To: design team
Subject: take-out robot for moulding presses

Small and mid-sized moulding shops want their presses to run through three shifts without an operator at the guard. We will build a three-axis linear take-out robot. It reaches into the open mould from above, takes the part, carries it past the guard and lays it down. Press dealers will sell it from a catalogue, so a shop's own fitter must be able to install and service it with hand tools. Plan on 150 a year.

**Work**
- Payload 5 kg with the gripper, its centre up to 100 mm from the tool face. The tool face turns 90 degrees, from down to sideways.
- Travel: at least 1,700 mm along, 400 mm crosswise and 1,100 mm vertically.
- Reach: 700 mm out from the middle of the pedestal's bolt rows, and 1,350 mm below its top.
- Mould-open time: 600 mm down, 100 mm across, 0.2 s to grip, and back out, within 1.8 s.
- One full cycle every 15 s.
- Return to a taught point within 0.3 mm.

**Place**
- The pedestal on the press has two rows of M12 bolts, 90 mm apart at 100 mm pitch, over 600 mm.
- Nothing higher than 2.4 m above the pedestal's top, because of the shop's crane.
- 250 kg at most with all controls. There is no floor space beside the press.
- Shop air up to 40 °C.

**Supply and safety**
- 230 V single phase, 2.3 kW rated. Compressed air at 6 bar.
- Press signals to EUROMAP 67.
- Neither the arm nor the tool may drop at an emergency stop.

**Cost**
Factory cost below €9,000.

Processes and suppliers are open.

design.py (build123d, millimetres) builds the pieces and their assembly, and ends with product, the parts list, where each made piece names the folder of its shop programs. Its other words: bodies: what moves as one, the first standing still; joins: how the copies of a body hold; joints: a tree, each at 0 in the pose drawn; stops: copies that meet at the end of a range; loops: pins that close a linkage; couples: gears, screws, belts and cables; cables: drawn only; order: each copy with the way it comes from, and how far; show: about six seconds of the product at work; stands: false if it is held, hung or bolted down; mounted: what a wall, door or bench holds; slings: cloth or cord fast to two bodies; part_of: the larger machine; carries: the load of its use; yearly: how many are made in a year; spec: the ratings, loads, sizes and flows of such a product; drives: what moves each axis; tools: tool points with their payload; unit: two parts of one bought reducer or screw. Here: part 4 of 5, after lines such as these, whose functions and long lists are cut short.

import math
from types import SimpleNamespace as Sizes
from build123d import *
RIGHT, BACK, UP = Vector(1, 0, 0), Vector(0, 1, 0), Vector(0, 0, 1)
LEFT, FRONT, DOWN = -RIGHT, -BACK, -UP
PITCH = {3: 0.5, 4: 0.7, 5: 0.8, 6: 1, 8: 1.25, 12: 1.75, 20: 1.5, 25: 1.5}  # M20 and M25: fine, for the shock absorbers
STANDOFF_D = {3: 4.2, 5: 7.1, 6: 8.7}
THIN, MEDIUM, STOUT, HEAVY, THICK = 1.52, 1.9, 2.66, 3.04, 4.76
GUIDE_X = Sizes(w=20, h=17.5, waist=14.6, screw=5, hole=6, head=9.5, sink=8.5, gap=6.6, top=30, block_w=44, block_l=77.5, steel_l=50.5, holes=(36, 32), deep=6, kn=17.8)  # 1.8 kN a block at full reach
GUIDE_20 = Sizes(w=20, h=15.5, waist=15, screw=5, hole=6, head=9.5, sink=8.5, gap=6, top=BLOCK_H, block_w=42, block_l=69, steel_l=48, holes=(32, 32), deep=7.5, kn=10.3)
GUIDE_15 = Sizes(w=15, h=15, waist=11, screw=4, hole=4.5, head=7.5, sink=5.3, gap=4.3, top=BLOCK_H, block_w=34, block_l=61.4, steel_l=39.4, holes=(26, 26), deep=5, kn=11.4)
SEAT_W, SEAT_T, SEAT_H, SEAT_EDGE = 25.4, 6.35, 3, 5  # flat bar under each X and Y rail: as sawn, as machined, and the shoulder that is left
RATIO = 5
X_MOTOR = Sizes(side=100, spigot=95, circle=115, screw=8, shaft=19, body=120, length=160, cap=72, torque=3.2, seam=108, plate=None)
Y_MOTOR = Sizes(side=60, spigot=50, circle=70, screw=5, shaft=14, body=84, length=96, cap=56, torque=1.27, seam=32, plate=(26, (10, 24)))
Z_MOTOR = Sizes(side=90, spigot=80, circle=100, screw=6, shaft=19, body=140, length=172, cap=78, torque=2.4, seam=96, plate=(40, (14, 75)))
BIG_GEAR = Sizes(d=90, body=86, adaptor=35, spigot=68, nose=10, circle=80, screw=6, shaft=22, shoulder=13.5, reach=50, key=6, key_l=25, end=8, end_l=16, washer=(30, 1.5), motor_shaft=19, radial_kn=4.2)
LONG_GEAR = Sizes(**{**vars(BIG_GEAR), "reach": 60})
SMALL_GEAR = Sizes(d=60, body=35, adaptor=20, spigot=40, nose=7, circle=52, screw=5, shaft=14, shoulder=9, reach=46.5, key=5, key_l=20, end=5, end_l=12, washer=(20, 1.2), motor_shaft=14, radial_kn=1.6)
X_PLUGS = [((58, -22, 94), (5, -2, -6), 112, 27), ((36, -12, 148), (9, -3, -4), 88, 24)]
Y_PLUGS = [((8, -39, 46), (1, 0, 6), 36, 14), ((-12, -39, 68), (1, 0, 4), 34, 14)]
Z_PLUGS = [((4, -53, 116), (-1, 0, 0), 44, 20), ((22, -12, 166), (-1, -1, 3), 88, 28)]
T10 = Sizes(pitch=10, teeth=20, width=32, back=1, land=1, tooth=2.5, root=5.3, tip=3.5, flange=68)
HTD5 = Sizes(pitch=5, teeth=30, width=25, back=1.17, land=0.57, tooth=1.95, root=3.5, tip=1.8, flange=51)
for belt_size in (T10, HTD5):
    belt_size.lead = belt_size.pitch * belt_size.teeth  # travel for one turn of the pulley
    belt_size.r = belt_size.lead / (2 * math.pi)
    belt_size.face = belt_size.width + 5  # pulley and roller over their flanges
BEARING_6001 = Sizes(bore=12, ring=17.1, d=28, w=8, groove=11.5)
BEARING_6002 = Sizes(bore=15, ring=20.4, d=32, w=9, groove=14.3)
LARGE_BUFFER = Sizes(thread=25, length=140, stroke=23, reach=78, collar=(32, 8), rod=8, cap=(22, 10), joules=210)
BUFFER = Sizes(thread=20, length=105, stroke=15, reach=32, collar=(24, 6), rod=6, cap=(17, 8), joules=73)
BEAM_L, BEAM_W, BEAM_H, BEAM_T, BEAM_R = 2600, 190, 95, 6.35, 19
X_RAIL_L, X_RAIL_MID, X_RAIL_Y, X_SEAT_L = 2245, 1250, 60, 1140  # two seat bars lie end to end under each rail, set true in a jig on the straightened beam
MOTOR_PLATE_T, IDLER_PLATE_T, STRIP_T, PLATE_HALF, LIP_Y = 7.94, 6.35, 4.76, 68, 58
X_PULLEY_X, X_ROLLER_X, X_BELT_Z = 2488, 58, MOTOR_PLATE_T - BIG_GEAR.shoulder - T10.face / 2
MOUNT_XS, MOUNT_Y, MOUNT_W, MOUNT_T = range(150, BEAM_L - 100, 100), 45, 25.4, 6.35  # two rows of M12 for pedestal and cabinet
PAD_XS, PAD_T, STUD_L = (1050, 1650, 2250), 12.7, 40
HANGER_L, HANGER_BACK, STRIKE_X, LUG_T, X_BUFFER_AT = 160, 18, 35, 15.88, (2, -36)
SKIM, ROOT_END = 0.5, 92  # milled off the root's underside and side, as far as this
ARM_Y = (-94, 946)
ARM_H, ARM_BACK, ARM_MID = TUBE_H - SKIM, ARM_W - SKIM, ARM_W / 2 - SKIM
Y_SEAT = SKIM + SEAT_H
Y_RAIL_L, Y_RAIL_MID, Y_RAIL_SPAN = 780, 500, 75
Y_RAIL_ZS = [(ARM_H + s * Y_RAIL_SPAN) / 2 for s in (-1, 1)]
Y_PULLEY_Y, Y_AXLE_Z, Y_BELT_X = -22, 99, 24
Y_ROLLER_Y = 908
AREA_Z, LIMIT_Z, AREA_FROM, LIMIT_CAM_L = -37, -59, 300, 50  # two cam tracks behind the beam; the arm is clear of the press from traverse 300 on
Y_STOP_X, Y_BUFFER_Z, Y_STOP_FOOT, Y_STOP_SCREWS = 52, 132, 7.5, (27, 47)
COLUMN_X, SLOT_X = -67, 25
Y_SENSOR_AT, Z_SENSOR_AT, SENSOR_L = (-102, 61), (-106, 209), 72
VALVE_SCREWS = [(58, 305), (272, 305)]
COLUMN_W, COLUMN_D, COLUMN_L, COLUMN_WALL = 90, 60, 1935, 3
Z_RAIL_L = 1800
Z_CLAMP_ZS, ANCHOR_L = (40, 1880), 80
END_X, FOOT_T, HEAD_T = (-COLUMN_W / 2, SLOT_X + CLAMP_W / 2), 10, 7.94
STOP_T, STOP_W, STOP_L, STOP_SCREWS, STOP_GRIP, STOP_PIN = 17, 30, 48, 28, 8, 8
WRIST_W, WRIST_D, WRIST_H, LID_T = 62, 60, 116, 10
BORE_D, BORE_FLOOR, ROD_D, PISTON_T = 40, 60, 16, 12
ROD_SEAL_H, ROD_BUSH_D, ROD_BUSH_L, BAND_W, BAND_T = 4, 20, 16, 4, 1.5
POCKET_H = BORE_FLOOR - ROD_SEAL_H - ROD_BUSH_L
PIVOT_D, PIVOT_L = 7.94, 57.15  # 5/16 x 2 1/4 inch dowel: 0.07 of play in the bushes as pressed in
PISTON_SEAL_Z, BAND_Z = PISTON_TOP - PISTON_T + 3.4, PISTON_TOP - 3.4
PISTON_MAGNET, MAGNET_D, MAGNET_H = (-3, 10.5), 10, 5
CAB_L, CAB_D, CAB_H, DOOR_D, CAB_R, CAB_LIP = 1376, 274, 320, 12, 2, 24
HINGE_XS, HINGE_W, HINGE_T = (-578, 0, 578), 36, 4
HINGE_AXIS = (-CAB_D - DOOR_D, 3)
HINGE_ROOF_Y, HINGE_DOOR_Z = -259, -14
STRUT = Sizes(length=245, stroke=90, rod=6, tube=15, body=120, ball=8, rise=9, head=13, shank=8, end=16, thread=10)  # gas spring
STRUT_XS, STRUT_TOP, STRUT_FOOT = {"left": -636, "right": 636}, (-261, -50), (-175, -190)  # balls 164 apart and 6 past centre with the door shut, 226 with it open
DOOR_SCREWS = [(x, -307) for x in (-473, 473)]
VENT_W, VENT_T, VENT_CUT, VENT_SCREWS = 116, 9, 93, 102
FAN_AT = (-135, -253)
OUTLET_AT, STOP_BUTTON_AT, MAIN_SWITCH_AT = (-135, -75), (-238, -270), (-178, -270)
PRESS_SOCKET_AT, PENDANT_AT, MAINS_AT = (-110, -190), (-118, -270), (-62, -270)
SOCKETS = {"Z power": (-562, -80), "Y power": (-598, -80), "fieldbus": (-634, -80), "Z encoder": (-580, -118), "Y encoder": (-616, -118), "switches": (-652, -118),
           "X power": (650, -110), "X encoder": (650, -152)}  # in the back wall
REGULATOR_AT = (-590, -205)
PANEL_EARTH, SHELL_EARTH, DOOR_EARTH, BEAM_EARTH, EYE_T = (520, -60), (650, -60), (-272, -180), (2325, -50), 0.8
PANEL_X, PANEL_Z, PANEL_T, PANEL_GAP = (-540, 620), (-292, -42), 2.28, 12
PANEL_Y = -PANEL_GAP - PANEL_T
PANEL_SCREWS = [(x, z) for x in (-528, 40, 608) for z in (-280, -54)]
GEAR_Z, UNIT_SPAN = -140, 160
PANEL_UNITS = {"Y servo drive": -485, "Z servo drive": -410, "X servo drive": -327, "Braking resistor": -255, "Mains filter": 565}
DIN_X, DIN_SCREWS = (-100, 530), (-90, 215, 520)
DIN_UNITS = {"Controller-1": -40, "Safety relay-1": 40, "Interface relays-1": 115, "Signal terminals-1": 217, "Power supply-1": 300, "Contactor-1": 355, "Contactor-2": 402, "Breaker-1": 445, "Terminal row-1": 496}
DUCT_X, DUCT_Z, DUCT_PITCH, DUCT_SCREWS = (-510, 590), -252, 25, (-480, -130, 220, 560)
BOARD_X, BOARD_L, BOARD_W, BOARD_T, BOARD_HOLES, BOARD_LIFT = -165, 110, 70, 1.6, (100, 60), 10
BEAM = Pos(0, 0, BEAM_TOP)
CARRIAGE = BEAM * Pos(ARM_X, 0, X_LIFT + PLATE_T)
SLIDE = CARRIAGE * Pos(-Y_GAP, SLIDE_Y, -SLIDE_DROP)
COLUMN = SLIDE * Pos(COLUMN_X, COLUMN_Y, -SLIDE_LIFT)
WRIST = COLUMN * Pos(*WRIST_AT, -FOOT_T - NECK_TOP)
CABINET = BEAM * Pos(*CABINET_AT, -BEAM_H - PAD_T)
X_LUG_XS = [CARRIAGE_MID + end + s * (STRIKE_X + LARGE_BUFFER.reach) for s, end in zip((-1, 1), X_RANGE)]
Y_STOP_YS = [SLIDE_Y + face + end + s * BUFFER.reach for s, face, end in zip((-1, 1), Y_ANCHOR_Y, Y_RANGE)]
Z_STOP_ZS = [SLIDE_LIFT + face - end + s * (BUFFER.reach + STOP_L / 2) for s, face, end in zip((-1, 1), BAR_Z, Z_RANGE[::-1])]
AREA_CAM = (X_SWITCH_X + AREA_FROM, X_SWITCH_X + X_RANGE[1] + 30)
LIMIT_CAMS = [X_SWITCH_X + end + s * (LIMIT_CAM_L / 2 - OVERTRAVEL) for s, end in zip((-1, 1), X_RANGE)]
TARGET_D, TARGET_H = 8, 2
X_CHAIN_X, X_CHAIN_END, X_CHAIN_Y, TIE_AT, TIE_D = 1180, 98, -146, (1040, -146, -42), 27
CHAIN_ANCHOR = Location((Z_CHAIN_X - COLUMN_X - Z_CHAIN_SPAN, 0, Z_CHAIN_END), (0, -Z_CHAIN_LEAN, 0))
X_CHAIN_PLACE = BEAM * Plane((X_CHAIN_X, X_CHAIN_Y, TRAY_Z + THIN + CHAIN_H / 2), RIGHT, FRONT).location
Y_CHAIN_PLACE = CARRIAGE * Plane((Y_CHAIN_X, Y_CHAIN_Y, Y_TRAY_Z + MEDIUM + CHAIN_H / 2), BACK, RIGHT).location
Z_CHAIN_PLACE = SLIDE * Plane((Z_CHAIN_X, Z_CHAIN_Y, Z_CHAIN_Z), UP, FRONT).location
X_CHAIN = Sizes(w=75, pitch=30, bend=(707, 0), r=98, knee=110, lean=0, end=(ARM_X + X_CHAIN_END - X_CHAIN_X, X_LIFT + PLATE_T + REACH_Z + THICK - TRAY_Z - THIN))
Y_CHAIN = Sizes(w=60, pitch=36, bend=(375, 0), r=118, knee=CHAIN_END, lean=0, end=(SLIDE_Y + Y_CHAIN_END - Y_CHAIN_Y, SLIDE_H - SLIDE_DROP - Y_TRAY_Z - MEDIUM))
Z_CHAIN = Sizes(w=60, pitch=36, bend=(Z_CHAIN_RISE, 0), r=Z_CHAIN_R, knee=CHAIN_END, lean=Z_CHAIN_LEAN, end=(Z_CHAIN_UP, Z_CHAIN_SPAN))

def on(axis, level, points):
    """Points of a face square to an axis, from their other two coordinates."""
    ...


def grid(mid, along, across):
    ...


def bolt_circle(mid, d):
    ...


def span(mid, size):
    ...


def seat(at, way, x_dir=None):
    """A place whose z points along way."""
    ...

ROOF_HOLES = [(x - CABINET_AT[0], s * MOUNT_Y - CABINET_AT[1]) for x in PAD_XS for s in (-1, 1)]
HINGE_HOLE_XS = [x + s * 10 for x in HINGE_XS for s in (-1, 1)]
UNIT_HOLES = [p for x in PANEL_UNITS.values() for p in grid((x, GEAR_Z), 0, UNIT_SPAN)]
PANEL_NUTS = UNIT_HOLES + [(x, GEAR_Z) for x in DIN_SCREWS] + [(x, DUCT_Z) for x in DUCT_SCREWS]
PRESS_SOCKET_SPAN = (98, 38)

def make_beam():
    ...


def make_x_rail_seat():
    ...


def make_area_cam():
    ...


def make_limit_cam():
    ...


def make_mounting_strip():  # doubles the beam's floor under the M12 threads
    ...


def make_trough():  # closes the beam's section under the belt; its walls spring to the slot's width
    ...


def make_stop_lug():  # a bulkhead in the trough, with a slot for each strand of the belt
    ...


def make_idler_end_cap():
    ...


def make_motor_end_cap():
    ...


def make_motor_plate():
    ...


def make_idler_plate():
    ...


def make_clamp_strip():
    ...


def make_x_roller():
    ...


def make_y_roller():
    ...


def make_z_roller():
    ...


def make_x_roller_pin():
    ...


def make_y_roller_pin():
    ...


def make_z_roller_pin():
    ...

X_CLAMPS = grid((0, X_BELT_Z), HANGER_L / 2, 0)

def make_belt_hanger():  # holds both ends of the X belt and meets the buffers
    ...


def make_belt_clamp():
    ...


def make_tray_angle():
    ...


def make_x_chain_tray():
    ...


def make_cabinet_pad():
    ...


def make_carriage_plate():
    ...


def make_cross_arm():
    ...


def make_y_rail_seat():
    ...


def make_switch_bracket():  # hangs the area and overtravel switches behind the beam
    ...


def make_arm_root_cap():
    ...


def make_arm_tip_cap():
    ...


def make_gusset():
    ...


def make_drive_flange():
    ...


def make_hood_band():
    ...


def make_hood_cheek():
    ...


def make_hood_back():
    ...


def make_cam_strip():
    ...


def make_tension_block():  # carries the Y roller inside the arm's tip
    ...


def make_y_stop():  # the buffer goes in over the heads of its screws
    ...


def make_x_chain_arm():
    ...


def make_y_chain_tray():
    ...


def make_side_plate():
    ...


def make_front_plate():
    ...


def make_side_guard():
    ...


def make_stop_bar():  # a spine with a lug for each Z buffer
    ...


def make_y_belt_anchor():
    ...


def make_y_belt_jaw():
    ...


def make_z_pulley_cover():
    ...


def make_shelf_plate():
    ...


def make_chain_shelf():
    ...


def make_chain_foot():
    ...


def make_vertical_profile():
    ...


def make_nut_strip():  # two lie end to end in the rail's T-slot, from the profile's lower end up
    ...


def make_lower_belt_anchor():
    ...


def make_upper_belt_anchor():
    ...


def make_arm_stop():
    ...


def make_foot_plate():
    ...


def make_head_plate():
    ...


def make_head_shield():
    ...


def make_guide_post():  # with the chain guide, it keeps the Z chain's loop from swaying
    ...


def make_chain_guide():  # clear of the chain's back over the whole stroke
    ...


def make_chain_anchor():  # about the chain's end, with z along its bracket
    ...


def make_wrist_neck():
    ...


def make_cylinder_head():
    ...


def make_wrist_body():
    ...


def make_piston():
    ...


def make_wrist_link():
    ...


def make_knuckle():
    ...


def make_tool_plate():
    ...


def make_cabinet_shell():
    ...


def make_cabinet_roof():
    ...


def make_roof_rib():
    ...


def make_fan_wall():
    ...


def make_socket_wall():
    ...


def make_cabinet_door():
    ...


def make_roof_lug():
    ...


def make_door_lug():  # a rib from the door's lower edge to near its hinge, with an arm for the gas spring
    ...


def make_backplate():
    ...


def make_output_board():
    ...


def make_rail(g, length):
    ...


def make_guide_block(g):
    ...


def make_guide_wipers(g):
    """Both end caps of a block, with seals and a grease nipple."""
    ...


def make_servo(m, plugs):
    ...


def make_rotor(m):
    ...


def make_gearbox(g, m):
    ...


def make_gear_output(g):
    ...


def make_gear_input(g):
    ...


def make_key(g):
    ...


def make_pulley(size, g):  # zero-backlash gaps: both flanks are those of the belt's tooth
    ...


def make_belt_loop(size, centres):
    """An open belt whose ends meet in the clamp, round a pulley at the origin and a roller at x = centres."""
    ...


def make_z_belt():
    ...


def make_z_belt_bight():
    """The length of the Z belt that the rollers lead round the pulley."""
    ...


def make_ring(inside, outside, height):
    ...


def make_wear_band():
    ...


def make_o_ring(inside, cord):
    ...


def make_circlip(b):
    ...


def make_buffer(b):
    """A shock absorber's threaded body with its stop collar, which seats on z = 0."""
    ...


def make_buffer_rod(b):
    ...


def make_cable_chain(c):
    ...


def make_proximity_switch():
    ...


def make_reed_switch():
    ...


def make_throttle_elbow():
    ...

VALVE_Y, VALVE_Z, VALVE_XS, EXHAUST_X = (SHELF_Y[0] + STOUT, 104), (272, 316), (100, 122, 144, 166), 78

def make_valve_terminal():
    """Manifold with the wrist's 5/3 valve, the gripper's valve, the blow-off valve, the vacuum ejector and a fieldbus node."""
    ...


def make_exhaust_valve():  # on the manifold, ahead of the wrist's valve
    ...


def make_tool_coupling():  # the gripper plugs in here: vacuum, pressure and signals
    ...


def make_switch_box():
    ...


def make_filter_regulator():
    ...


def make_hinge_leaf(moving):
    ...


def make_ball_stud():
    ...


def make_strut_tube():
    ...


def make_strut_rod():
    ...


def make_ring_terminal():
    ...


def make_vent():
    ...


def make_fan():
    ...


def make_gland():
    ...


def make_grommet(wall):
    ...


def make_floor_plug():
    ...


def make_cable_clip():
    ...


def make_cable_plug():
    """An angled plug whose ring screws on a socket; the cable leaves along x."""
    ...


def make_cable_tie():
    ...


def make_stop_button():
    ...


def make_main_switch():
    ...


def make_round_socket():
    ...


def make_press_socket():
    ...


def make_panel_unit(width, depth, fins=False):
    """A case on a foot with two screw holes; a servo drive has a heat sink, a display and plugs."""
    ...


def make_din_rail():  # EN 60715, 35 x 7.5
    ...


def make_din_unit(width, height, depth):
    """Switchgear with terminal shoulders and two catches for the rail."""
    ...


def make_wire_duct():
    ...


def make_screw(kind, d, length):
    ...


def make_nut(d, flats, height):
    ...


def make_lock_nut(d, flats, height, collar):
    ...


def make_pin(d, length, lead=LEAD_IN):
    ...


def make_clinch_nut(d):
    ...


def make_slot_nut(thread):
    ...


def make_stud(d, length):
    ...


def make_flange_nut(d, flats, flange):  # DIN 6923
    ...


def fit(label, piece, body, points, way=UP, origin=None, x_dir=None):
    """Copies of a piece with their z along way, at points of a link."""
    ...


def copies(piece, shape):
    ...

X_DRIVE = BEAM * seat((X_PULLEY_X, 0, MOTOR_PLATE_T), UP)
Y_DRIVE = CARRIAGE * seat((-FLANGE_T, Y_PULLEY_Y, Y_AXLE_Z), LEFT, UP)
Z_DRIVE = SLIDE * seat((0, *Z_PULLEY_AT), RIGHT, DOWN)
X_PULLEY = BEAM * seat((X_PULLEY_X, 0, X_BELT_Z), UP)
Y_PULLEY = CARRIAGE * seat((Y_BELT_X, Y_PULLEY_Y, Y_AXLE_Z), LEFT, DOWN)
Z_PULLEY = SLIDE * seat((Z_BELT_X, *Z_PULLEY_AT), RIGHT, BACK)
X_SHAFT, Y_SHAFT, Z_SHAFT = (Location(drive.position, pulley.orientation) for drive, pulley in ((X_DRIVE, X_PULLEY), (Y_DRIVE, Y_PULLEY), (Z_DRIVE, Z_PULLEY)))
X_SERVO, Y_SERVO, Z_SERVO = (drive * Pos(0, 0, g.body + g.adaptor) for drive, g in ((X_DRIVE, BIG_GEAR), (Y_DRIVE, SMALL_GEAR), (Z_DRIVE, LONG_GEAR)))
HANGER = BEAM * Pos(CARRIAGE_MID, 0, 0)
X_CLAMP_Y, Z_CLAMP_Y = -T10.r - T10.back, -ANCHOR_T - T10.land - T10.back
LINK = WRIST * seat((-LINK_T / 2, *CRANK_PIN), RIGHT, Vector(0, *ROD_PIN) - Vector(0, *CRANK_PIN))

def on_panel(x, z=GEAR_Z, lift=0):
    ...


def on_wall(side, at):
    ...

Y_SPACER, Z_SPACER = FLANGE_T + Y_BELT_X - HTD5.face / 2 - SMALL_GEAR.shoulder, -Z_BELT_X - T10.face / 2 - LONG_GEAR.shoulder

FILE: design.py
# In the cabinet
fit("cabinet studs", f"Stud M12x{STUD_L}", "cabinet", on("z", PAD_T + BEAM_T + MOUNT_T - STUD_L, ROOF_HOLES), DOWN)
fit("cabinet nuts", "Flange nut M12", "cabinet", on("z", -THIN, ROOF_HOLES), DOWN)
fit("floor plugs", "Floor plug", "cabinet", on("z", -CAB_H, ROOF_HOLES), DOWN)
fit("panel standoffs", "Standoff M6x12", "cabinet", on("y", 0, PANEL_SCREWS), FRONT)
fit("door standoffs", "Standoff M5x12", "cabinet", on("y", THIN - CAB_D, DOOR_SCREWS), FRONT)
fit("roof nuts", "Clinch nut M4", "cabinet", [(x, HINGE_ROOF_Y, -THIN) for x in HINGE_HOLE_XS], DOWN)
fit("door nuts", "Clinch nut M4", "door", [(x, HINGE_AXIS[0] + THIN, HINGE_DOOR_Z) for x in HINGE_HOLE_XS], BACK)
fit("roof leaves", "Hinge screw", "cabinet", [(x, HINGE_ROOF_Y, HINGE_T) for x in HINGE_HOLE_XS])
fit("door leaves", "Hinge screw", "door", [(x, HINGE_AXIS[0] - HINGE_T, HINGE_DOOR_Z) for x in HINGE_HOLE_XS], FRONT)
for body, at in zip(("left door screw", "right door screw"), DOOR_SCREWS):
    fit("door screws", "Door screw", body, on("y", HINGE_AXIS[0], [at]), FRONT, CABINET)
for wall, s, at in (("Fan wall", -1, FAN_AT), ("Socket wall", 1, OUTLET_AT)):
    fit("vents", "Countersunk screw M4x16", "cabinet", on("z", VENT_T, grid((0, 0), VENT_SCREWS, VENT_SCREWS)), UP, on_wall(s, at))
    fit(f"{wall} nuts", "Clinch nut M4", "cabinet", on("z", -THIN, grid((0, 0), VENT_SCREWS, VENT_SCREWS)), DOWN, on_wall(s, at))

fit("glands", "Cable gland", "cabinet", [(0, 0, 0)], UP, on_wall(1, MAINS_AT))
fit("gland nuts", "Gland nut", "cabinet", [(0, 0, -THIN)], DOWN, on_wall(1, MAINS_AT))
for label, (x, z) in SOCKETS.items():
    kind = "Power" if "power" in label else "Signal"
    fit("sockets", f"{kind} socket", "cabinet", [(x, 0, z)], BACK)
    fit(f"{label} plug", f"{kind} plug", "cabinet", [(x, 0, z)], BACK, x_dir=RIGHT if x > 0 else UP)
    fit("ring nuts", "Ring nut", "cabinet", [(x, -THIN, z)], FRONT)
fit("ring nuts", "Ring nut", "cabinet", on("x", CAB_L / 2 - THIN, [STOP_BUTTON_AT, MAIN_SWITCH_AT, PENDANT_AT]), LEFT)
fit("press socket", "Button screw M4x8", "cabinet", on("x", CAB_L / 2 - THIN, grid(PRESS_SOCKET_AT, *PRESS_SOCKET_SPAN)), LEFT)
fit("regulator", "Button screw M4x8", "cabinet", on("y", -THIN, grid(REGULATOR_AT, 28, 0)), FRONT)
fit("backplate", "Cap screw M6x10", "cabinet", on("y", PANEL_Y, PANEL_SCREWS), FRONT)
fit("panel units", "Button screw M4x8", "cabinet", on("y", PANEL_Y - 3, UNIT_HOLES), FRONT)
fit("DIN rail", "Button screw M4x8", "cabinet", [(x, PANEL_Y - 1, GEAR_Z) for x in DIN_SCREWS], FRONT)
fit("duct", "Button screw M4x8", "cabinet", [(x, PANEL_Y - 1.5, DUCT_Z) for x in DUCT_SCREWS], FRONT)
fit("panel nuts", "Clinch nut M4", "cabinet", on("y", -PANEL_GAP, PANEL_NUTS), BACK)
fit("board standoffs", "Standoff M3x10", "cabinet", on("y", -PANEL_GAP, grid((BOARD_X, GEAR_Z), *BOARD_HOLES)), FRONT)
fit("board", "Cap screw M3x6", "cabinet", on("y", -PANEL_GAP - BOARD_LIFT - BOARD_T, grid((BOARD_X, GEAR_Z), *BOARD_HOLES)), FRONT)
STRUT_WAY = (Vector(0, *STRUT_FOOT) - Vector(0, *STRUT_TOP)).normalized()
for side, x in STRUT_XS.items():
    for end, body, at, back in (("tube", "cabinet", STRUT_TOP, 0), ("rod", "door", STRUT_FOOT, STRUT.length)):
        foot = Vector(x - STRUT.rise, *at)
        fit(f"{side} strut", "Ball stud", body, [foot], RIGHT)
        fit(f"{side} strut", f"Gas spring {end}", f"{side} strut {end}", [foot - STRUT_WAY * back], RIGHT, CABINET, STRUT_WAY)
        fit(f"{body} lug nuts", "Clinch nut M6", body, [foot + LEFT * STOUT], LEFT)

# Earth points, masked from the coat: a ring terminal on each
DOOR_STUD = Vector(STRUT_XS["right"] - STRUT.rise, *DOOR_EARTH)
fit("earth stud", "Clinch stud M5x12", "cabinet", on("y", -PANEL_GAP, [PANEL_EARTH]), FRONT)
fit("door stud", "Clinch stud M5x12", "door", [DOOR_STUD], LEFT)
for label, body, (at,), way, lead, piece in (("panel", "cabinet", on("y", PANEL_Y, [PANEL_EARTH]), FRONT, RIGHT, "Lock nut M5"), ("door", "door", [DOOR_STUD + LEFT * STOUT], LEFT, UP, "Lock nut M5"),
                                             ("inner", "cabinet", on("y", -THIN, [SHELL_EARTH]), FRONT, DOWN, "Cap screw M5x12"), ("outer", "cabinet", on("y", 0, [SHELL_EARTH]), BACK, UP, "Lock nut M5"),
                                             ("beam", "beam", on("y", BEAM_W / 2, [BEAM_EARTH]), BACK, DOWN, "Button screw M5x8")):
    fit(f"{label} eye", "Ring terminal", body, [at], way, x_dir=lead)
    fit(f"{label} earth", piece, body, [Vector(at) + way * EYE_T], way)

if __name__ == "__main__":
    x_rail, y_rail, clamp, strip, pad = make_rail(GUIDE_X, X_RAIL_L), make_rail(GUIDE_20, Y_RAIL_L), make_belt_clamp(), make_clamp_strip(), make_cabinet_pad()
    y_stop, arm_stop, pulley, vent, contactor = make_y_stop(), make_arm_stop(), make_pulley(T10, BIG_GEAR), make_vent(), make_din_unit(45, 78, 95)
    roof_leaf, door_leaf, roof_lug, door_lug, nut_strip = make_hinge_leaf(False), make_hinge_leaf(True), make_roof_lug(), make_door_lug(), make_nut_strip()
    mounting_strip, stop_lug, x_seat, y_seat, limit_cam = make_mounting_strip(), make_stop_lug(), make_x_rail_seat(), make_y_rail_seat(), make_limit_cam()
    assembly = Compound(children=[
        BEAM * make_beam(),  # Beam-1
        BEAM * make_trough(),  # Trough-1
        *[BEAM * Pos(0, s * MOUNT_Y, BEAM_T - BEAM_H) * mounting_strip for s in (-1, 1)],  # Mounting strip
        *[BEAM * Pos(x, 0) * stop_lug for x in (X_LUG_XS[0] - LUG_T, X_LUG_XS[1])],  # Stop lug
        BEAM * make_idler_end_cap(),  # Idler end cap-1
        BEAM * seat((BEAM_L, 0, 0), UP, LEFT) * make_motor_end_cap(),  # Motor end cap-1
        *[BEAM * seat((x, s * X_RAIL_Y, 0), UP, RIGHT * s) * x_seat for s in (-1, 1) for x in span(X_RAIL_MID, X_SEAT_L)],  # X rail seat
        *[BEAM * Pos(X_RAIL_MID, s * X_RAIL_Y, SEAT_H) * x_rail for s in (-1, 1)],  # X rail
        BEAM * seat((sum(AREA_CAM) / 2, BEAM_W / 2, AREA_Z), BACK) * make_area_cam(),  # Area cam-1
        *[BEAM * seat((x, BEAM_W / 2, LIMIT_Z), BACK) * limit_cam for x in LIMIT_CAMS],  # Limit cam
        BEAM * Pos(X_PULLEY_X, 0) * make_motor_plate(),  # Motor plate-1
        X_DRIVE * make_gearbox(BIG_GEAR, X_MOTOR),  # X gearbox-1
        X_SHAFT * make_gear_output(BIG_GEAR),  # X gearbox output-1
        X_DRIVE * make_gear_input(BIG_GEAR),  # X gearbox input-1
        X_SERVO * make_servo(X_MOTOR, X_PLUGS),  # X motor-1
        X_SERVO * make_rotor(X_MOTOR),  # X rotor-1
        X_PULLEY * pulley,  # Pulley T10-1
        X_PULLEY * Rot(0, 0, 180) * make_belt_loop(T10, X_PULLEY_X - X_ROLLER_X),  # X belt-1
        BEAM * Pos(X_ROLLER_X, 0) * make_idler_plate(),  # Idler plate-1
        *[BEAM * Pos(X_ROLLER_X, s * LIP_Y, IDLER_PLATE_T) * strip for s in (-1, 1)],  # Clamp strip
        *copies("X roller", make_x_roller()),  # X roller
        *copies("X roller pin", make_x_roller_pin()),  # X roller pin
        BEAM * make_tray_angle(),  # Tray angle-1
        BEAM * make_x_chain_tray(),  # X chain tray-1
        X_CHAIN_PLACE * make_cable_chain(X_CHAIN),  # X cable chain-1
        HANGER * make_belt_hanger(),  # Belt hanger-1
        *[HANGER * seat((x, X_CLAMP_Y, z), FRONT) * clamp for x, z in X_CLAMPS],  # Belt clamp
        *copies("Guide block X", make_guide_block(GUIDE_X)),  # Guide block X
        *copies("Block wipers X", make_guide_wipers(GUIDE_X)),  # Block wipers X
        CARRIAGE * make_carriage_plate(),  # Carriage plate-1
        CARRIAGE * make_cross_arm(),  # Cross arm-1
        CARRIAGE * make_gusset(),  # Gusset-1
        CARRIAGE * Pos(0, ARM_Y[0]) * make_arm_root_cap(),  # Arm root cap-1
        CARRIAGE * Pos(0, ARM_Y[1]) * make_arm_tip_cap(),  # Arm tip cap-1
        *[CARRIAGE * seat((-SKIM, Y_RAIL_MID, z), LEFT, way) * y_seat for z, way in zip(Y_RAIL_ZS, (BACK, FRONT))],  # Y rail seat
        *[CARRIAGE * seat((-Y_SEAT, Y_RAIL_MID, z), LEFT) * y_rail for z in Y_RAIL_ZS],  # Y rail
        CARRIAGE * Pos(-SKIM, 0) * make_cam_strip(),  # Cam strip-1
        CARRIAGE * make_switch_bracket(),  # Switch bracket-1
        *copies("Area switch", make_proximity_switch()),  # Area switch
        *copies("Overtravel switch", make_proximity_switch()),  # Overtravel switch
        CARRIAGE * make_switch_box(),  # Switch box-1
        CARRIAGE * make_drive_flange(),  # Drive flange-1
        Y_DRIVE * make_gearbox(SMALL_GEAR, Y_MOTOR),  # Y gearbox-1
        Y_SHAFT * make_gear_output(SMALL_GEAR),  # Y gearbox output-1
        Y_DRIVE * make_gear_input(SMALL_GEAR),  # Y gearbox input-1
        Y_SERVO * make_servo(Y_MOTOR, Y_PLUGS),  # Y motor-1
        Y_SERVO * make_rotor(Y_MOTOR),  # Y rotor-1
        Y_PULLEY * make_pulley(HTD5, SMALL_GEAR),  # Pulley 5M-1
        Y_PULLEY * Pos(0, 0, HTD5.face / 2) * make_ring(SMALL_GEAR.shaft + 0.1, 20, Y_SPACER),  # Y pulley spacer-1
        Y_PULLEY * Rot(0, 0, -90) * make_belt_loop(HTD5, Y_ROLLER_Y - Y_PULLEY_Y),  # Y belt-1
        CARRIAGE * Pos(0, Y_ROLLER_Y) * make_tension_block(),  # Tension block-1
        *copies("Y roller", make_y_roller()),  # Y roller
        *copies("Y roller pin", make_y_roller_pin()),  # Y roller pin
        CARRIAGE * make_hood_band(),  # Hood band-1
        CARRIAGE * make_hood_cheek(),  # Hood cheek-1
        CARRIAGE * make_hood_back(),  # Hood back-1
        *[CARRIAGE * seat((Y_STOP_X, y, ARM_H), UP, way) * y_stop for y, way in zip(Y_STOP_YS, (LEFT, RIGHT))],  # Y stop
        CARRIAGE * make_x_chain_arm(),  # X chain arm-1
        CARRIAGE * make_y_chain_tray(),  # Y chain tray-1
        Y_CHAIN_PLACE * make_cable_chain(Y_CHAIN),  # Y cable chain-1
        *copies("Guide block Y", make_guide_block(GUIDE_20)),  # Guide block Y
        *copies("Block wipers Y", make_guide_wipers(GUIDE_20)),  # Block wipers Y
        SLIDE * make_side_plate(),  # Side plate-1
        SLIDE * make_front_plate(),  # Front plate-1
        SLIDE * make_side_guard(),  # Side guard-1
        SLIDE * make_stop_bar(),  # Stop bar-1
        SLIDE * make_y_belt_anchor(),  # Y belt anchor-1
        SLIDE * make_y_belt_jaw(),  # Y belt jaw-1
        Z_DRIVE * make_gearbox(LONG_GEAR, Z_MOTOR),  # Z gearbox-1
        Z_SHAFT * make_gear_output(LONG_GEAR),  # Z gearbox output-1
        Z_DRIVE * make_gear_input(LONG_GEAR),  # Z gearbox input-1
        Z_SERVO * make_servo(Z_MOTOR, Z_PLUGS),  # Z motor-1
        Z_SERVO * make_rotor(Z_MOTOR),  # Z rotor-1
        Z_PULLEY * pulley,  # Pulley T10-2
        Z_PULLEY * Pos(0, 0, T10.face / 2) * make_ring(LONG_GEAR.shaft + 0.1, 30, Z_SPACER),  # Z pulley spacer-1
        *copies("Z roller", make_z_roller()),  # Z roller
        *copies("Z roller pin", make_z_roller_pin()),  # Z roller pin
        SLIDE * make_z_belt_bight(),  # Z belt bight-1
        SLIDE * make_z_pulley_cover(),  # Z pulley cover-1
        SLIDE * make_shelf_plate(),  # Shelf plate-1
        SLIDE * make_chain_shelf(),  # Chain shelf-1
        SLIDE * make_chain_foot(),  # Chain foot-1
        SLIDE * make_valve_terminal(),  # Valve terminal-1
        SLIDE * make_exhaust_valve(),  # Exhaust valve-1
        *copies("Home switch", make_proximity_switch()),  # Home switch
        *copies("Arm-up switch", make_proximity_switch()),  # Arm-up switch
        Z_CHAIN_PLACE * make_cable_chain(Z_CHAIN),  # Z cable chain-1
        *copies("Guide block Z", make_guide_block(GUIDE_15)),  # Guide block Z
        *copies("Block wipers Z", make_guide_wipers(GUIDE_15)),  # Block wipers Z
        COLUMN * make_vertical_profile(),  # Vertical profile-1
        *[COLUMN * Pos(0, 0, z) * nut_strip for z in (0, Z_RAIL_L / 2)],  # Nut strip
        COLUMN * seat((-SLOT_X, 0, Z_RAIL_L / 2), FRONT, UP) * make_rail(GUIDE_15, Z_RAIL_L),  # Z rail-1
        COLUMN * make_z_belt(),  # Z belt-1
        COLUMN * Pos(0, 0, Z_CLAMP_ZS[0]) * make_lower_belt_anchor(),  # Lower belt anchor-1
        COLUMN * Pos(0, 0, Z_CLAMP_ZS[1]) * make_upper_belt_anchor(),  # Upper belt anchor-1
        *[COLUMN * seat((SLOT_X, Z_CLAMP_Y, z), FRONT, UP) * clamp for z in Z_CLAMP_ZS],  # Belt clamp
        *[COLUMN * seat((-COLUMN_W / 2, COLUMN_D / 2, z), LEFT, UP) * arm_stop for z in Z_STOP_ZS],  # Arm stop
        COLUMN * make_foot_plate(),  # Foot plate-1
        COLUMN * Pos(0, 0, COLUMN_L) * make_head_plate(),  # Head plate-1
        COLUMN * Pos(0, 0, COLUMN_L + HEAD_T) * make_head_shield(),  # Head shield-1
        COLUMN * Pos(0, 0, COLUMN_L + HEAD_T) * make_chain_guide(),  # Chain guide-1
        COLUMN * Pos(0, 0, COLUMN_L + HEAD_T) * make_guide_post(),  # Guide post-1
        COLUMN * CHAIN_ANCHOR * make_chain_anchor(),  # Chain anchor-1
        WRIST * make_wrist_neck(),  # Wrist neck-1
        WRIST * make_cylinder_head(),  # Cylinder head-1
        WRIST * make_wrist_body(),  # Wrist body-1
        WRIST * make_piston(),  # Piston-1
        WRIST * Pos(0, 0, PISTON_SEAL_Z) * make_o_ring(35.5, 2.5),  # Piston seal-1
        WRIST * Pos(0, 0, BAND_Z - BAND_W / 2) * make_wear_band(),  # Wear band-1
        WRIST * Pos(0, 0, WRIST_H - 0.58) * make_o_ring(40.5, 1.5),  # Head seal-1
        WRIST * Pos(0, 0, BORE_FLOOR - ROD_SEAL_H) * make_ring(ROD_D - 0.7, ROD_D + 6.1, ROD_SEAL_H),  # Rod seal-1
        WRIST * Pos(0, 0, POCKET_H) * make_ring(ROD_D + 0.01, ROD_BUSH_D + 0.04, ROD_BUSH_L),  # Rod bush-1
        LINK * make_wrist_link(),  # Wrist link-1
        WRIST * make_knuckle(),  # Knuckle-1
        WRIST * make_tool_plate(),  # Tool plate-1
        *copies("Pivot bush", make_ring(8.01, 12.035, 16)),  # Pivot bush
        WRIST * make_tool_coupling(),  # Tool coupling-1
        *copies("Throttle elbow", make_throttle_elbow()),  # Throttle elbow
        *copies("Reed switch", make_reed_switch()),  # Reed switch
        *[BEAM * Pos(x, 0, -BEAM_H - PAD_T) * pad for x in PAD_XS],  # Cabinet pad
        CABINET * make_cabinet_shell(),  # Cabinet shell-1
        CABINET * make_cabinet_roof(),  # Cabinet roof-1
        CABINET * Pos(CAB_L / 2, 0) * make_roof_rib(),  # Roof rib-1
        CABINET * Pos(-CAB_L / 2, 0) * make_fan_wall(),  # Fan wall-1
        CABINET * Pos(CAB_L / 2 - THIN, 0) * make_socket_wall(),  # Socket wall-1
        CABINET * make_cabinet_door(),  # Cabinet door-1
        *[CABINET * Pos(x, 0) * roof_leaf for x in HINGE_XS],  # Hinge roof leaf
        *[CABINET * Pos(x, 0) * door_leaf for x in HINGE_XS],  # Hinge door leaf
        *[CABINET * Pos(x - STRUT.rise, 0) * roof_lug for x in STRUT_XS.values()],  # Roof lug
        *[CABINET * Pos(x - STRUT.rise, 0) * door_lug for x in STRUT_XS.values()],  # Door lug
        *copies("Ball stud", make_ball_stud()),  # Ball stud
        *copies("Gas spring tube", make_strut_tube()),  # Gas spring tube
        *copies("Gas spring rod", make_strut_rod()),  # Gas spring rod
        *copies("Ring terminal", make_ring_terminal()),  # Ring terminal
        on_wall(-1, FAN_AT) * vent,  # Inlet louvre-1
        on_wall(-1, FAN_AT) * make_fan(),  # Fan-1
        on_wall(1, OUTLET_AT) * vent,  # Outlet louvre-1
        on_wall(1, STOP_BUTTON_AT) * make_stop_button(),  # Stop button-1
        on_wall(1, MAIN_SWITCH_AT) * make_main_switch(),  # Main switch-1
        on_wall(1, PENDANT_AT) * make_round_socket(),  # Pendant socket-1
        on_wall(1, PRESS_SOCKET_AT) * make_press_socket(),  # Press socket-1
        CABINET * Pos(REGULATOR_AT[0], 0, REGULATOR_AT[1]) * make_filter_regulator(),  # Filter regulator-1
        CABINET * make_backplate(),  # Backplate-1
        on_panel(PANEL_UNITS["X servo drive"]) * make_panel_unit(75, 180, True),  # X servo drive-1
        on_panel(PANEL_UNITS["Y servo drive"]) * make_panel_unit(58, 150, True),  # Y servo drive-1
        on_panel(PANEL_UNITS["Z servo drive"]) * make_panel_unit(70, 180, True),  # Z servo drive-1
        on_panel(PANEL_UNITS["Braking resistor"]) * make_panel_unit(40, 22),  # Braking resistor-1
        on_panel(PANEL_UNITS["Mains filter"]) * make_panel_unit(56, 48),  # Mains filter-1
        on_panel(0) * make_din_rail(),  # DIN rail-1
        on_panel(DIN_UNITS["Controller-1"]) * make_din_unit(110, 100, 85),  # Controller-1
        on_panel(DIN_UNITS["Safety relay-1"]) * make_din_unit(45, 100, 120),  # Safety relay-1
        on_panel(DIN_UNITS["Power supply-1"]) * make_din_unit(60, 125, 120),  # Power supply-1
        on_panel(DIN_UNITS["Contactor-1"]) * contactor,  # Contactor-1
        on_panel(DIN_UNITS["Contactor-2"]) * contactor,  # Contactor-2
        on_panel(DIN_UNITS["Breaker-1"]) * make_din_unit(36, 85, 78),  # Breaker-1
        on_panel(DIN_UNITS["Terminal row-1"]) * make_din_unit(62, 66, 52),  # Terminal row-1
        on_panel(DIN_UNITS["Signal terminals-1"]) * make_din_unit(100, 98, 60),  # Signal terminals-1
        on_panel(DIN_UNITS["Interface relays-1"]) * make_din_unit(100, 90, 88),  # Interface relays-1
        on_panel(0, DUCT_Z) * make_wire_duct(),  # Wire duct-1
        on_panel(BOARD_X, lift=BOARD_LIFT - PANEL_T) * make_output_board(),  # Output board-1
        *copies("Power socket", make_round_socket()),  # Power socket
        *copies("Signal socket", make_round_socket()),  # Signal socket
        *copies("Power plug", make_cable_plug()),  # Power plug
        *copies("Signal plug", make_cable_plug()),  # Signal plug
        *copies("Floor plug", make_floor_plug()),  # Floor plug
        *copies("Cable clip", make_cable_clip()),  # Cable clip
        *copies("Hose grommet", make_grommet(COLUMN_WALL)),  # Hose grommet
        BEAM * Pos(*TIE_AT) * make_cable_tie(),  # Cable tie-1
        *copies("Cable gland", make_gland()),  # Cable gland
        *copies("Gland nut", make_nut(16, 22, 5)),  # Gland nut
        *copies("Ring nut", make_nut(22, 27, 6)),  # Ring nut
        *copies("Large buffer", make_buffer(LARGE_BUFFER)),  # Large buffer
        *copies("Large buffer rod", make_buffer_rod(LARGE_BUFFER)),  # Large buffer rod
        *copies("Buffer", make_buffer(BUFFER)),  # Buffer
        *copies("Buffer rod", make_buffer_rod(BUFFER)),  # Buffer rod
        *copies("Bearing 6001 inner ring", make_ring(BEARING_6001.bore, BEARING_6001.ring, BEARING_6001.w)),  # Bearing 6001 inner ring
        *copies("Bearing 6001 outer ring", make_ring(BEARING_6001.ring + 0.1, BEARING_6001.d, BEARING_6001.w)),  # Bearing 6001 outer ring
        *copies("Bearing 6002 inner ring", make_ring(BEARING_6002.bore, BEARING_6002.ring, BEARING_6002.w)),  # Bearing 6002 inner ring
        *copies("Bearing 6002 outer ring", make_ring(BEARING_6002.ring + 0.1, BEARING_6002.d, BEARING_6002.w)),  # Bearing 6002 outer ring
        *copies("Circlip 12", make_circlip(BEARING_6001)),  # Circlip 12
        *copies("Circlip 15", make_circlip(BEARING_6002)),  # Circlip 15
        *copies("Key 6x25", make_key(BIG_GEAR)),  # Key 6x25
        *copies("Key 5x20", make_key(SMALL_GEAR)),  # Key 5x20
        *copies("Bearing spacer 12", make_ring(12, 16, HTD5.face - 2 * BEARING_6001.w)),  # Bearing spacer 12
        *copies("Bearing spacer 15", make_ring(15, 19, T10.face - 2 * BEARING_6002.w)),  # Bearing spacer 15
        *copies("Dowel 6x14", make_pin(6, 14)),  # Dowel 6x14
        *copies("Dowel 6x24", make_pin(6, 24)),  # Dowel 6x24
        *copies("Dowel 8x16", make_pin(STOP_PIN, 16)),  # Dowel 8x16
        *copies("Pivot pin", make_pin(PIVOT_D, PIVOT_L)),  # Pivot pin
        *copies("Magnet", make_pin(TARGET_D, TARGET_H, 0.15)),  # Magnet
        *copies("Piston magnet", make_pin(MAGNET_D, MAGNET_H, 0.2)),  # Piston magnet
        *copies("Slot nut M5", make_slot_nut(5)),  # Slot nut M5
        *copies("Lock nut M5", make_lock_nut(5, 8, 4.7, 6.2)),  # Lock nut M5
        *copies("Thin nut M8x1", make_nut(8, 13, 4)),  # Thin nut M8x1
        *copies("Clinch nut M4", make_clinch_nut(4)),  # Clinch nut M4
        *copies("Clinch nut M5", make_clinch_nut(5)),  # Clinch nut M5
        *copies("Clinch nut M6", make_clinch_nut(6)),  # Clinch nut M6
        *copies("Clinch stud M5x12", make_pin(5, 12, 0.1)),  # Clinch stud M5x12
        *copies("Standoff M3x10", make_ring(3, STANDOFF_D[3], BOARD_LIFT)),  # Standoff M3x10
        *copies("Standoff M5x12", make_ring(5, STANDOFF_D[5], DOOR_D)),  # Standoff M5x12
        *copies("Standoff M6x12", make_ring(6, STANDOFF_D[6], PANEL_GAP)),  # Standoff M6x12
        *copies("Stud M12x40", make_stud(12, STUD_L)),  # Stud M12x40
        *copies("Flange nut M12", make_flange_nut(12, 18, 26)),  # Flange nut M12
        *copies("Large washer M5", make_ring(5.3, *SMALL_GEAR.washer)),  # Large washer M5
        *copies("Large washer M8", make_ring(8.4, *BIG_GEAR.washer)),  # Large washer M8
        *copies("X rail screw", make_screw("Cap screw", 5, 20)),  # X rail screw
        *copies("Y rail screw", make_screw("Cap screw", 5, 16)),  # Y rail screw
        *copies("Hinge screw", make_screw("Countersunk screw", 4, 8)),  # Hinge screw
        *copies("Door screw", make_screw("Button screw", 5, 10)),  # Door screw
        *copies("Button screw M4x8", make_screw("Button screw", 4, 8)),  # Button screw M4x8
        *copies("Button screw M5x8", make_screw("Button screw", 5, 8)),  # Button screw M5x8
        *copies("Button screw M5x12", make_screw("Button screw", 5, 12)),  # Button screw M5x12
        *copies("Button screw M5x14", make_screw("Button screw", 5, 14)),  # Button screw M5x14
        *copies("Button screw M5x16", make_screw("Button screw", 5, 16)),  # Button screw M5x16
        *copies("Button screw M5x20", make_screw("Button screw", 5, 20)),  # Button screw M5x20
        *copies("Button screw M6x16", make_screw("Button screw", 6, 16)),  # Button screw M6x16
        *copies("Button screw M6x20", make_screw("Button screw", 6, 20)),  # Button screw M6x20
        *copies("Button screw M8x16", make_screw("Button screw", 8, 16)),  # Button screw M8x16
        *copies("Cap screw M3x6", make_screw("Cap screw", 3, 6)),  # Cap screw M3x6
        *copies("Cap screw M3x10", make_screw("Cap screw", 3, 10)),  # Cap screw M3x10
        *copies("Cap screw M4x14", make_screw("Cap screw", 4, 14)),  # Cap screw M4x14
        *copies("Cap screw M4x16", make_screw("Cap screw", 4, 16)),  # Cap screw M4x16
        *copies("Cap screw M4x25", make_screw("Cap screw", 4, 25)),  # Cap screw M4x25
        *copies("Cap screw M4x30", make_screw("Cap screw", 4, 30)),  # Cap screw M4x30
        *copies("Cap screw M4x45", make_screw("Cap screw", 4, 45)),  # Cap screw M4x45
        *copies("Cap screw M5x10", make_screw("Cap screw", 5, 10)),  # Cap screw M5x10
        *copies("Cap screw M5x12", make_screw("Cap screw", 5, 12)),  # Cap screw M5x12
        *copies("Cap screw M5x16", make_screw("Cap screw", 5, 16)),  # Cap screw M5x16
        *copies("Cap screw M5x20", make_screw("Cap screw", 5, 20)),  # Cap screw M5x20
        *copies("Cap screw M5x30", make_screw("Cap screw", 5, 30)),  # Cap screw M5x30
        *copies("Cap screw M5x40", make_screw("Cap screw", 5, 40)),  # Cap screw M5x40
        *copies("Cap screw M6x10", make_screw("Cap screw", 6, 10)),  # Cap screw M6x10
        *copies("Cap screw M6x12", make_screw("Cap screw", 6, 12)),  # Cap screw M6x12
        *copies("Cap screw M6x16", make_screw("Cap screw", 6, 16)),  # Cap screw M6x16
        *copies("Cap screw M6x20", make_screw("Cap screw", 6, 20)),  # Cap screw M6x20
        *copies("Cap screw M6x25", make_screw("Cap screw", 6, 25)),  # Cap screw M6x25
        *copies("Cap screw M6x70", make_screw("Cap screw", 6, 70)),  # Cap screw M6x70
        *copies("Cap screw M8x10", make_screw("Cap screw", 8, 10)),  # Cap screw M8x10
        *copies("Cap screw M8x20", make_screw("Cap screw", 8, 20)),  # Cap screw M8x20

        *copies("Cap screw M8x30", make_screw("Cap screw", 8, 30)),  # Cap screw M8x30
        *copies("Countersunk screw M4x12", make_screw("Countersunk screw", 4, 12)),  # Countersunk screw M4x12
        *copies("Countersunk screw M4x16", make_screw("Countersunk screw", 4, 16)),  # Countersunk screw M4x16
        *copies("Countersunk screw M5x16", make_screw("Countersunk screw", 5, 16)),  # Countersunk screw M5x16
        *copies("Countersunk screw M5x20", make_screw("Countersunk screw", 5, 20)),  # Countersunk screw M5x20
        *copies("Countersunk screw M6x16", make_screw("Countersunk screw", 6, 16)),  # Countersunk screw M6x16
        *copies("Countersunk screw M6x20", make_screw("Countersunk screw", 6, 20)),  # Countersunk screw M6x20
        *copies("Countersunk screw M6x25", make_screw("Countersunk screw", 6, 25)),  # Countersunk screw M6x25
        *copies("Hexagon bolt M6x20", make_screw("Hexagon bolt", 6, 20)),  # Hexagon bolt M6x20
    ])


# ======== Parts list
WHITE, RED, GREY = "#e9e9ec paint", "#c42a1c paint", "#d8d8dc paint"
S235, DC01, AL6061, AL5052 = "mild steel S235", "steel DC01", "aluminium 6061-T6", "aluminium 5052-H32"
MADE = [(S235, WHITE, ["Beam", "Mounting strip", "Trough", "Stop lug", "Motor plate", "Cabinet pad", "Carriage plate", "Cross arm", "Y rail seat", "X chain arm", "Shelf plate"]),
        (S235, "ground steel", ["X rail seat"]),
        (S235, RED, ["Idler plate"]),
        (S235, GREY, ["Roof rib"]),
        (S235, "zinc steel", ["Clamp strip", "Cam strip", "Area cam", "Limit cam", "Nut strip", "Switch bracket"]),
        (DC01, WHITE, ["Tray angle", "X chain tray", "Y chain tray", "Side guard", "Chain shelf", "Chain foot", "Chain anchor"]),
        (DC01, RED, ["Hood band", "Hood cheek", "Hood back"]),
        (DC01, GREY, ["Cabinet shell", "Cabinet roof", "Fan wall", "Socket wall", "Cabinet door", "Roof lug", "Door lug"]),
        ("galvanised steel DX51D", "zinc steel", ["Backplate"]),
        ("steel C45", "blackened steel", ["X roller pin", "Y roller pin", "Z roller pin"]),
        (AL6061, RED, ["Idler end cap", "Motor end cap", "Arm root cap", "Arm tip cap"]),
        (AL6061, WHITE, ["Gusset", "Side plate", "Front plate", "Y belt anchor", "Upper belt anchor", "Lower belt anchor", "Arm stop", "Foot plate"]),
        (AL6061, "aluminium", ["X roller", "Y roller", "Z roller", "Belt hanger", "Drive flange", "Tension block", "Y stop", "Stop bar", "Y belt jaw", "Knuckle", "Tool plate"]),
        (AL6061, "black anodised", ["Wrist neck", "Cylinder head", "Wrist body"]),
        (AL5052, WHITE, ["Belt clamp", "Head plate", "Head shield", "Guide post", "Chain guide"]),
        ("aluminium 6063-T6", "aluminium", ["Vertical profile"]),
        ("stainless steel 303", "stainless steel", ["Piston"]),
        ("phosphor bronze", "bronze", ["Wrist link"]),
        ("PA12", RED, ["Z pulley cover"]),
        ("FR4", "green", ["Output board"])]
# Screws in tapped holes, slot nuts and clinch nuts are set with medium threadlocker
SCREW_NORMS = {"Cap screw": "ISO4762", "Button screw": "ISO7380", "Countersunk screw": "ISO10642", "Hexagon bolt": "ISO4017", "Stud": "ROD", "Dowel": "ISO2338", "Lock nut": "ISO7040",
               "Thin nut": "ISO4035", "Clinch nut": "CLINCH", "Clinch stud": "STUD", "Standoff": "STANDOFF"}


def unit(name, material, finish, grams, threads=(), **more):
    return {"bought": name, "material": material, "finish": finish, "grams": grams, **({"threads": threads} if threads else {}), **more}


def threads(points, way, d, depth, pitch=None, male=False):
    return [{"male": male, "d": d, "pitch": pitch or PITCH[d], "from": p, "to": Vector(p) + way * depth} for p in points]


def guide_parts(axis, g, length, rail_grams, block_grams):
    name = f"profile rail and carriages {g.w}, self-lubricating, {length} long, {g.kn} kN"
    return {f"{axis} rail": unit(name, "bearing steel", "ground steel", rail_grams),
            f"Guide block {axis}": unit(name, "bearing steel", "ground steel", block_grams, threads(on("z", g.top, grid((0, 0), *g.holes)), DOWN, g.screw, g.deep)),
            f"Block wipers {axis}": unit(name, "acetal (POM)", "black plastic", 20)}


def drive_parts(axis, g, m, rating, motor_grams, gear_grams):
    motor = f"AC servo motor 230 V {rating}, 3000 rpm, flange {m.side}, 17-bit absolute encoder"
    gearbox = f"planetary gearbox {g.d}, {RATIO}:1, low backlash, reinforced output bearings for {g.radial_kn} kN radial, shaft {g.shaft} x {g.reach - g.shoulder:g}, for motor flange {m.side}"
    tapped = threads(on("z", 0, bolt_circle((0, 0), g.circle)), UP, g.screw, 2 * g.screw + 2) + threads(on("z", g.body + g.adaptor, bolt_circle((0, 0), m.circle)), DOWN, m.screw, 15)
    return {f"{axis} motor": unit(motor, "aluminium", "black paint", 0.75 * motor_grams), f"{axis} rotor": unit(motor, "steel", "ground steel", 0.25 * motor_grams),
            f"{axis} gearbox": unit(gearbox, "steel", "aluminium", 0.7 * gear_grams, tapped), f"{axis} gearbox output": unit(gearbox, "hardened steel", "ground steel", 0.25 * gear_grams, threads([(0, 0, -g.reach)], UP, g.end, g.end_l + 2)),
            f"{axis} gearbox input": unit(gearbox, "hardened steel", "ground steel", 0.05 * gear_grams)}


def stud(d, length, pitch=None, way=DOWN):
    return threads([(0, 0, 0)], way, d, length, pitch, male=True)


def buffer_parts(piece, b, grams):
    name = f"hydraulic shock absorber M{b.thread} x 1.5, self-compensating, stroke {b.stroke}, {b.joules} J a stroke, with stop collar"
    return {piece: unit(name, "steel", "blackened steel", 0.9 * grams, stud(b.thread, b.length - b.reach)), f"{piece} rod": unit(name, "hardened steel", "chrome", 0.1 * grams)}


VALVES = "valve terminal 24 V, 8 bar: monitored exhaust and soft-start valve, 5/3 closed-centre valve, 3/2 valve, blow-off, vacuum ejector with switch, fieldbus inputs"
GAS_SPRING = f"gas spring {STRUT.rod}/{STRUT.tube}, stroke {STRUT.stroke}, length {STRUT.length}, 120 N, ball sockets"
POLES = {"Power": "6-pin, 630 V 28 A", "Signal": "17-pin"}
BOUGHT = {
    **guide_parts("X", GUIDE_X, X_RAIL_L, 4950, 280), **guide_parts("Y", GUIDE_20, Y_RAIL_L, 1620, 220), **guide_parts("Z", GUIDE_15, Z_RAIL_L, 2610, 160),
    **drive_parts("X", BIG_GEAR, X_MOTOR, "1 kW, 3.2 N m", 4300, 3300), **drive_parts("Y", SMALL_GEAR, Y_MOTOR, "400 W, 1.27 N m", 1400, 900),
    **drive_parts("Z", LONG_GEAR, Z_MOTOR, "750 W, 2.4 N m, with spring-applied 24 V brake 4 N m", 3800, 3200),
    "Pulley T10": unit("timing pulley T10, 20 teeth, zero-backlash gaps, 32 mm belt, bore 22, keyway", "aluminium", "aluminium", 245),
    "Pulley 5M": unit("timing pulley HTD 5M, 30 teeth, zero-backlash gaps, 25 mm belt, bore 14, keyway", "aluminium", "aluminium", 115),
    "Y pulley spacer": unit("shaft spacer 14 x 20 x 8, steel", "mild steel", "blackened steel", 10), "Z pulley spacer": unit("shaft spacer 22 x 30 x 10, steel", "mild steel", "blackened steel", 25),
    "Bearing spacer 12": unit("shaft spacer 12 x 16 x 14, steel", "mild steel", "blackened steel", 10), "Bearing spacer 15": unit("shaft spacer 15 x 19 x 19, steel", "mild steel", "blackened steel", 16),
    "Large washer M5": unit("large or penny washer M5, 20 x 1.2, zinc steel", "mild steel", "zinc steel", 2.8), "Large washer M8": unit("large or penny washer M8, 30 x 1.5, zinc steel", "mild steel", "zinc steel", 7.7),
    "X belt": unit("timing belt T10, 32 wide, open, 5060 long, polyurethane with steel cords", "rubber", "#cdd3da plastic", 780, flexible=True),
    "Y belt": unit("timing belt round-tooth 5 mm, 25 wide, open, 2010 long, steel cords", "rubber", "black rubber", 200, flexible=True),
    "Z belt": unit("timing belt T10, 32 wide, open, 2100 long, polyurethane with high-flex steel cords", "rubber", "#cdd3da plastic", 280, flexible=True),
    "Z belt bight": unit("timing belt T10, 32 wide, open, 2100 long, polyurethane with high-flex steel cords", "rubber", "#cdd3da plastic", 45, flexible=True),
    "X cable chain": unit("cable chain 25 x 75, pitch 30, 1770 long, with end brackets", "PA6", "black plastic", 1300, flexible=True),
    "Y cable chain": unit("cable chain 25 x 60, pitch 36, 900 long, with end brackets", "PA6", "black plastic", 560, flexible=True),
    "Z cable chain": unit("cable chain 25 x 60, pitch 36, least radius 75, 1692 long, with end brackets", "PA6", "black plastic", 1050, flexible=True),
    **buffer_parts("Large buffer", LARGE_BUFFER, 330), **buffer_parts("Buffer", BUFFER, 160),
    **{f"Bearing {number} {ring} ring": {"bought": f"BEARING {number}"} for number in (6001, 6002) for ring in ("inner", "outer")},
    **{f"Circlip {b.bore}": unit(f"shaft circlip DIN 471 {b.bore} x 1, groove {b.groove} x 1.1", "spring steel", "blackened spring steel", 0.6, flexible=True) for b in (BEARING_6001, BEARING_6002)},
    "Key 6x25": unit("parallel key DIN6885 A 6 x 6 x 25", "steel C45", "steel", 7), "Key 5x20": unit("parallel key DIN6885 A 5 x 5 x 20", "steel C45", "steel", 4),
    "Slot nut M5": unit("T-slot nut with spring ball, slot 6, M5, steel", "mild steel", "zinc steel", 6.5, threads([(0, 0, 0.9)], DOWN, 5, 5.9)),
    "Flange nut M12": unit("serrated flange nut M12, class 8, zinc plated, DIN 6923", "steel, class 8", "zinc steel", 22.3, threads([(0, 0, 0)], UP, 12, 12)),
    "Hinge screw": {"bought": "ISO10642 M4x8", "finish": "blackened steel"}, "Door screw": {"bought": "ISO7380 M5x10", "finish": "blackened steel"},
    "X rail screw": {"bought": "ISO4762 M5x20", "finish": "blackened steel"}, "Y rail screw": {"bought": "ISO4762 M5x16", "finish": "blackened steel"},
    "Cap screw M4x16": {"bought": "ISO4762 M4x16", "finish": "blackened steel"},
    "Magnet": {"bought": f"MAGNET {TARGET_D}x{TARGET_H}"}, "Piston magnet": {"bought": f"MAGNET {MAGNET_D}x{MAGNET_H}"},
    # Seals are drawn as sold, not squeezed (piston 14%, head 23%)
    "Piston seal": {"bought": "ORING 35.5x2.5", "material": "rubber NBR"}, "Head seal": {"bought": "ORING 40.5x1.5", "material": "rubber NBR"},
    "Rod seal": unit("pneumatic rod lip seal 16 x 22 x 4, metal-cased", "rubber NBR", "black rubber", 2),
    # The bushes' bores are drawn as they are after pressing in
    "Pivot bush": unit("sintered bronze bush 8 x 12 x 16", "sintered bronze", "bronze", 6.6), "Rod bush": unit("sintered bronze bush 16 x 20 x 16", "sintered bronze", "bronze", 12),
    "Pivot pin": unit("hardened dowel pin 5/16 x 2 1/4 inch, ASME B18.8.2", "hardened steel", "ground steel", 22),
    "Wear band": unit("piston guide ring 40 x 37 x 4, split", "acetal (POM)", "black plastic", 1, flexible=True),
    "Tool coupling": unit("bulkhead block: two push-in couplings for 6 mm tube, 10 bar, and an M8 socket, 4-pin", "aluminium", "black anodised", 70),
    "Throttle elbow": unit("one-way flow control elbow M5, 6 mm tube, 10 bar", "brass", "black plastic", 9, stud(5, 4)),
    "Reed switch": unit("magnetic cylinder switch 24 V, 2 mT", "PA6", "black plastic", 4),
    **{name: unit("inductive proximity switch M8 x 1, 24 V, 4 mm", "brass", "nickel", 20, stud(8, SENSOR_L - 8, 1, UP)) for name in ("Home switch", "Area switch", "Overtravel switch")},
    "Switch box": unit("passive distribution box 24 V, four M8 ports and an M12 trunk port, with plugs", "PA6", "black plastic", 70),
    "Arm-up switch": unit("magnetic proximity switch M8 x 1, 24 V", "brass", "nickel", 20, stud(8, SENSOR_L - 8, 1, UP)),
    "Valve terminal": unit(VALVES, "aluminium", "dark grey plastic", 700, threads(on("y", VALVE_Y[0], VALVE_SCREWS), BACK, 4, 9)), "Exhaust valve": unit(VALVES, "aluminium", "dark grey plastic", 70),
    "Filter regulator": unit("air filter regulator G1/4, 10 bar, with gauge and pressure switch", "aluminium", "dark grey plastic", 320, threads(on("y", 0, grid((0, 0), 28, 0)), BACK, 4, 9)),
    "Hinge roof leaf": unit("corner hinge 36 with 90 degree stop", "zinc", "black paint", 30), "Hinge door leaf": unit("corner hinge 36 with 90 degree stop", "zinc", "black paint", 20),
    "Inlet louvre": unit("filter fan 116 x 116, 24 V 3 W, 60 m3/h", "ABS", "#bfc0c4 plastic", 80), "Fan": unit("filter fan 116 x 116, 24 V 3 W, 60 m3/h", "PBT-GF30", "black plastic", 90),
    "Outlet louvre": unit("outlet filter 116 x 116", "ABS", "#bfc0c4 plastic", 80),
    "Stop button": unit("emergency stop button 22 mm, 24 V, two break contacts", "PA6", "red plastic", 70, stud(22, 12, 1.5)),
    "Main switch": unit("main switch 22 mm, two-pole, 230 V 25 A", "PA6", "red plastic", 120, stud(22, 12, 1.5)),
    "Pendant socket": unit("circular socket 22 mm, 17-pin", "brass", "nickel", 45, stud(22, 12, 1.5)),
    "Press socket": unit("heavy-duty socket, 50-pin, EUROMAP 67", "aluminium", "grey paint", 240, threads(on("z", 0, grid((0, 0), *PRESS_SOCKET_SPAN)), UP, 4, 8)),
    "Cable gland": unit("polyamide dome gland M16 x 1.5 for cables of 5 to 9 mm", "PA6", "light grey plastic", 7, stud(16, 8, 1.5)),
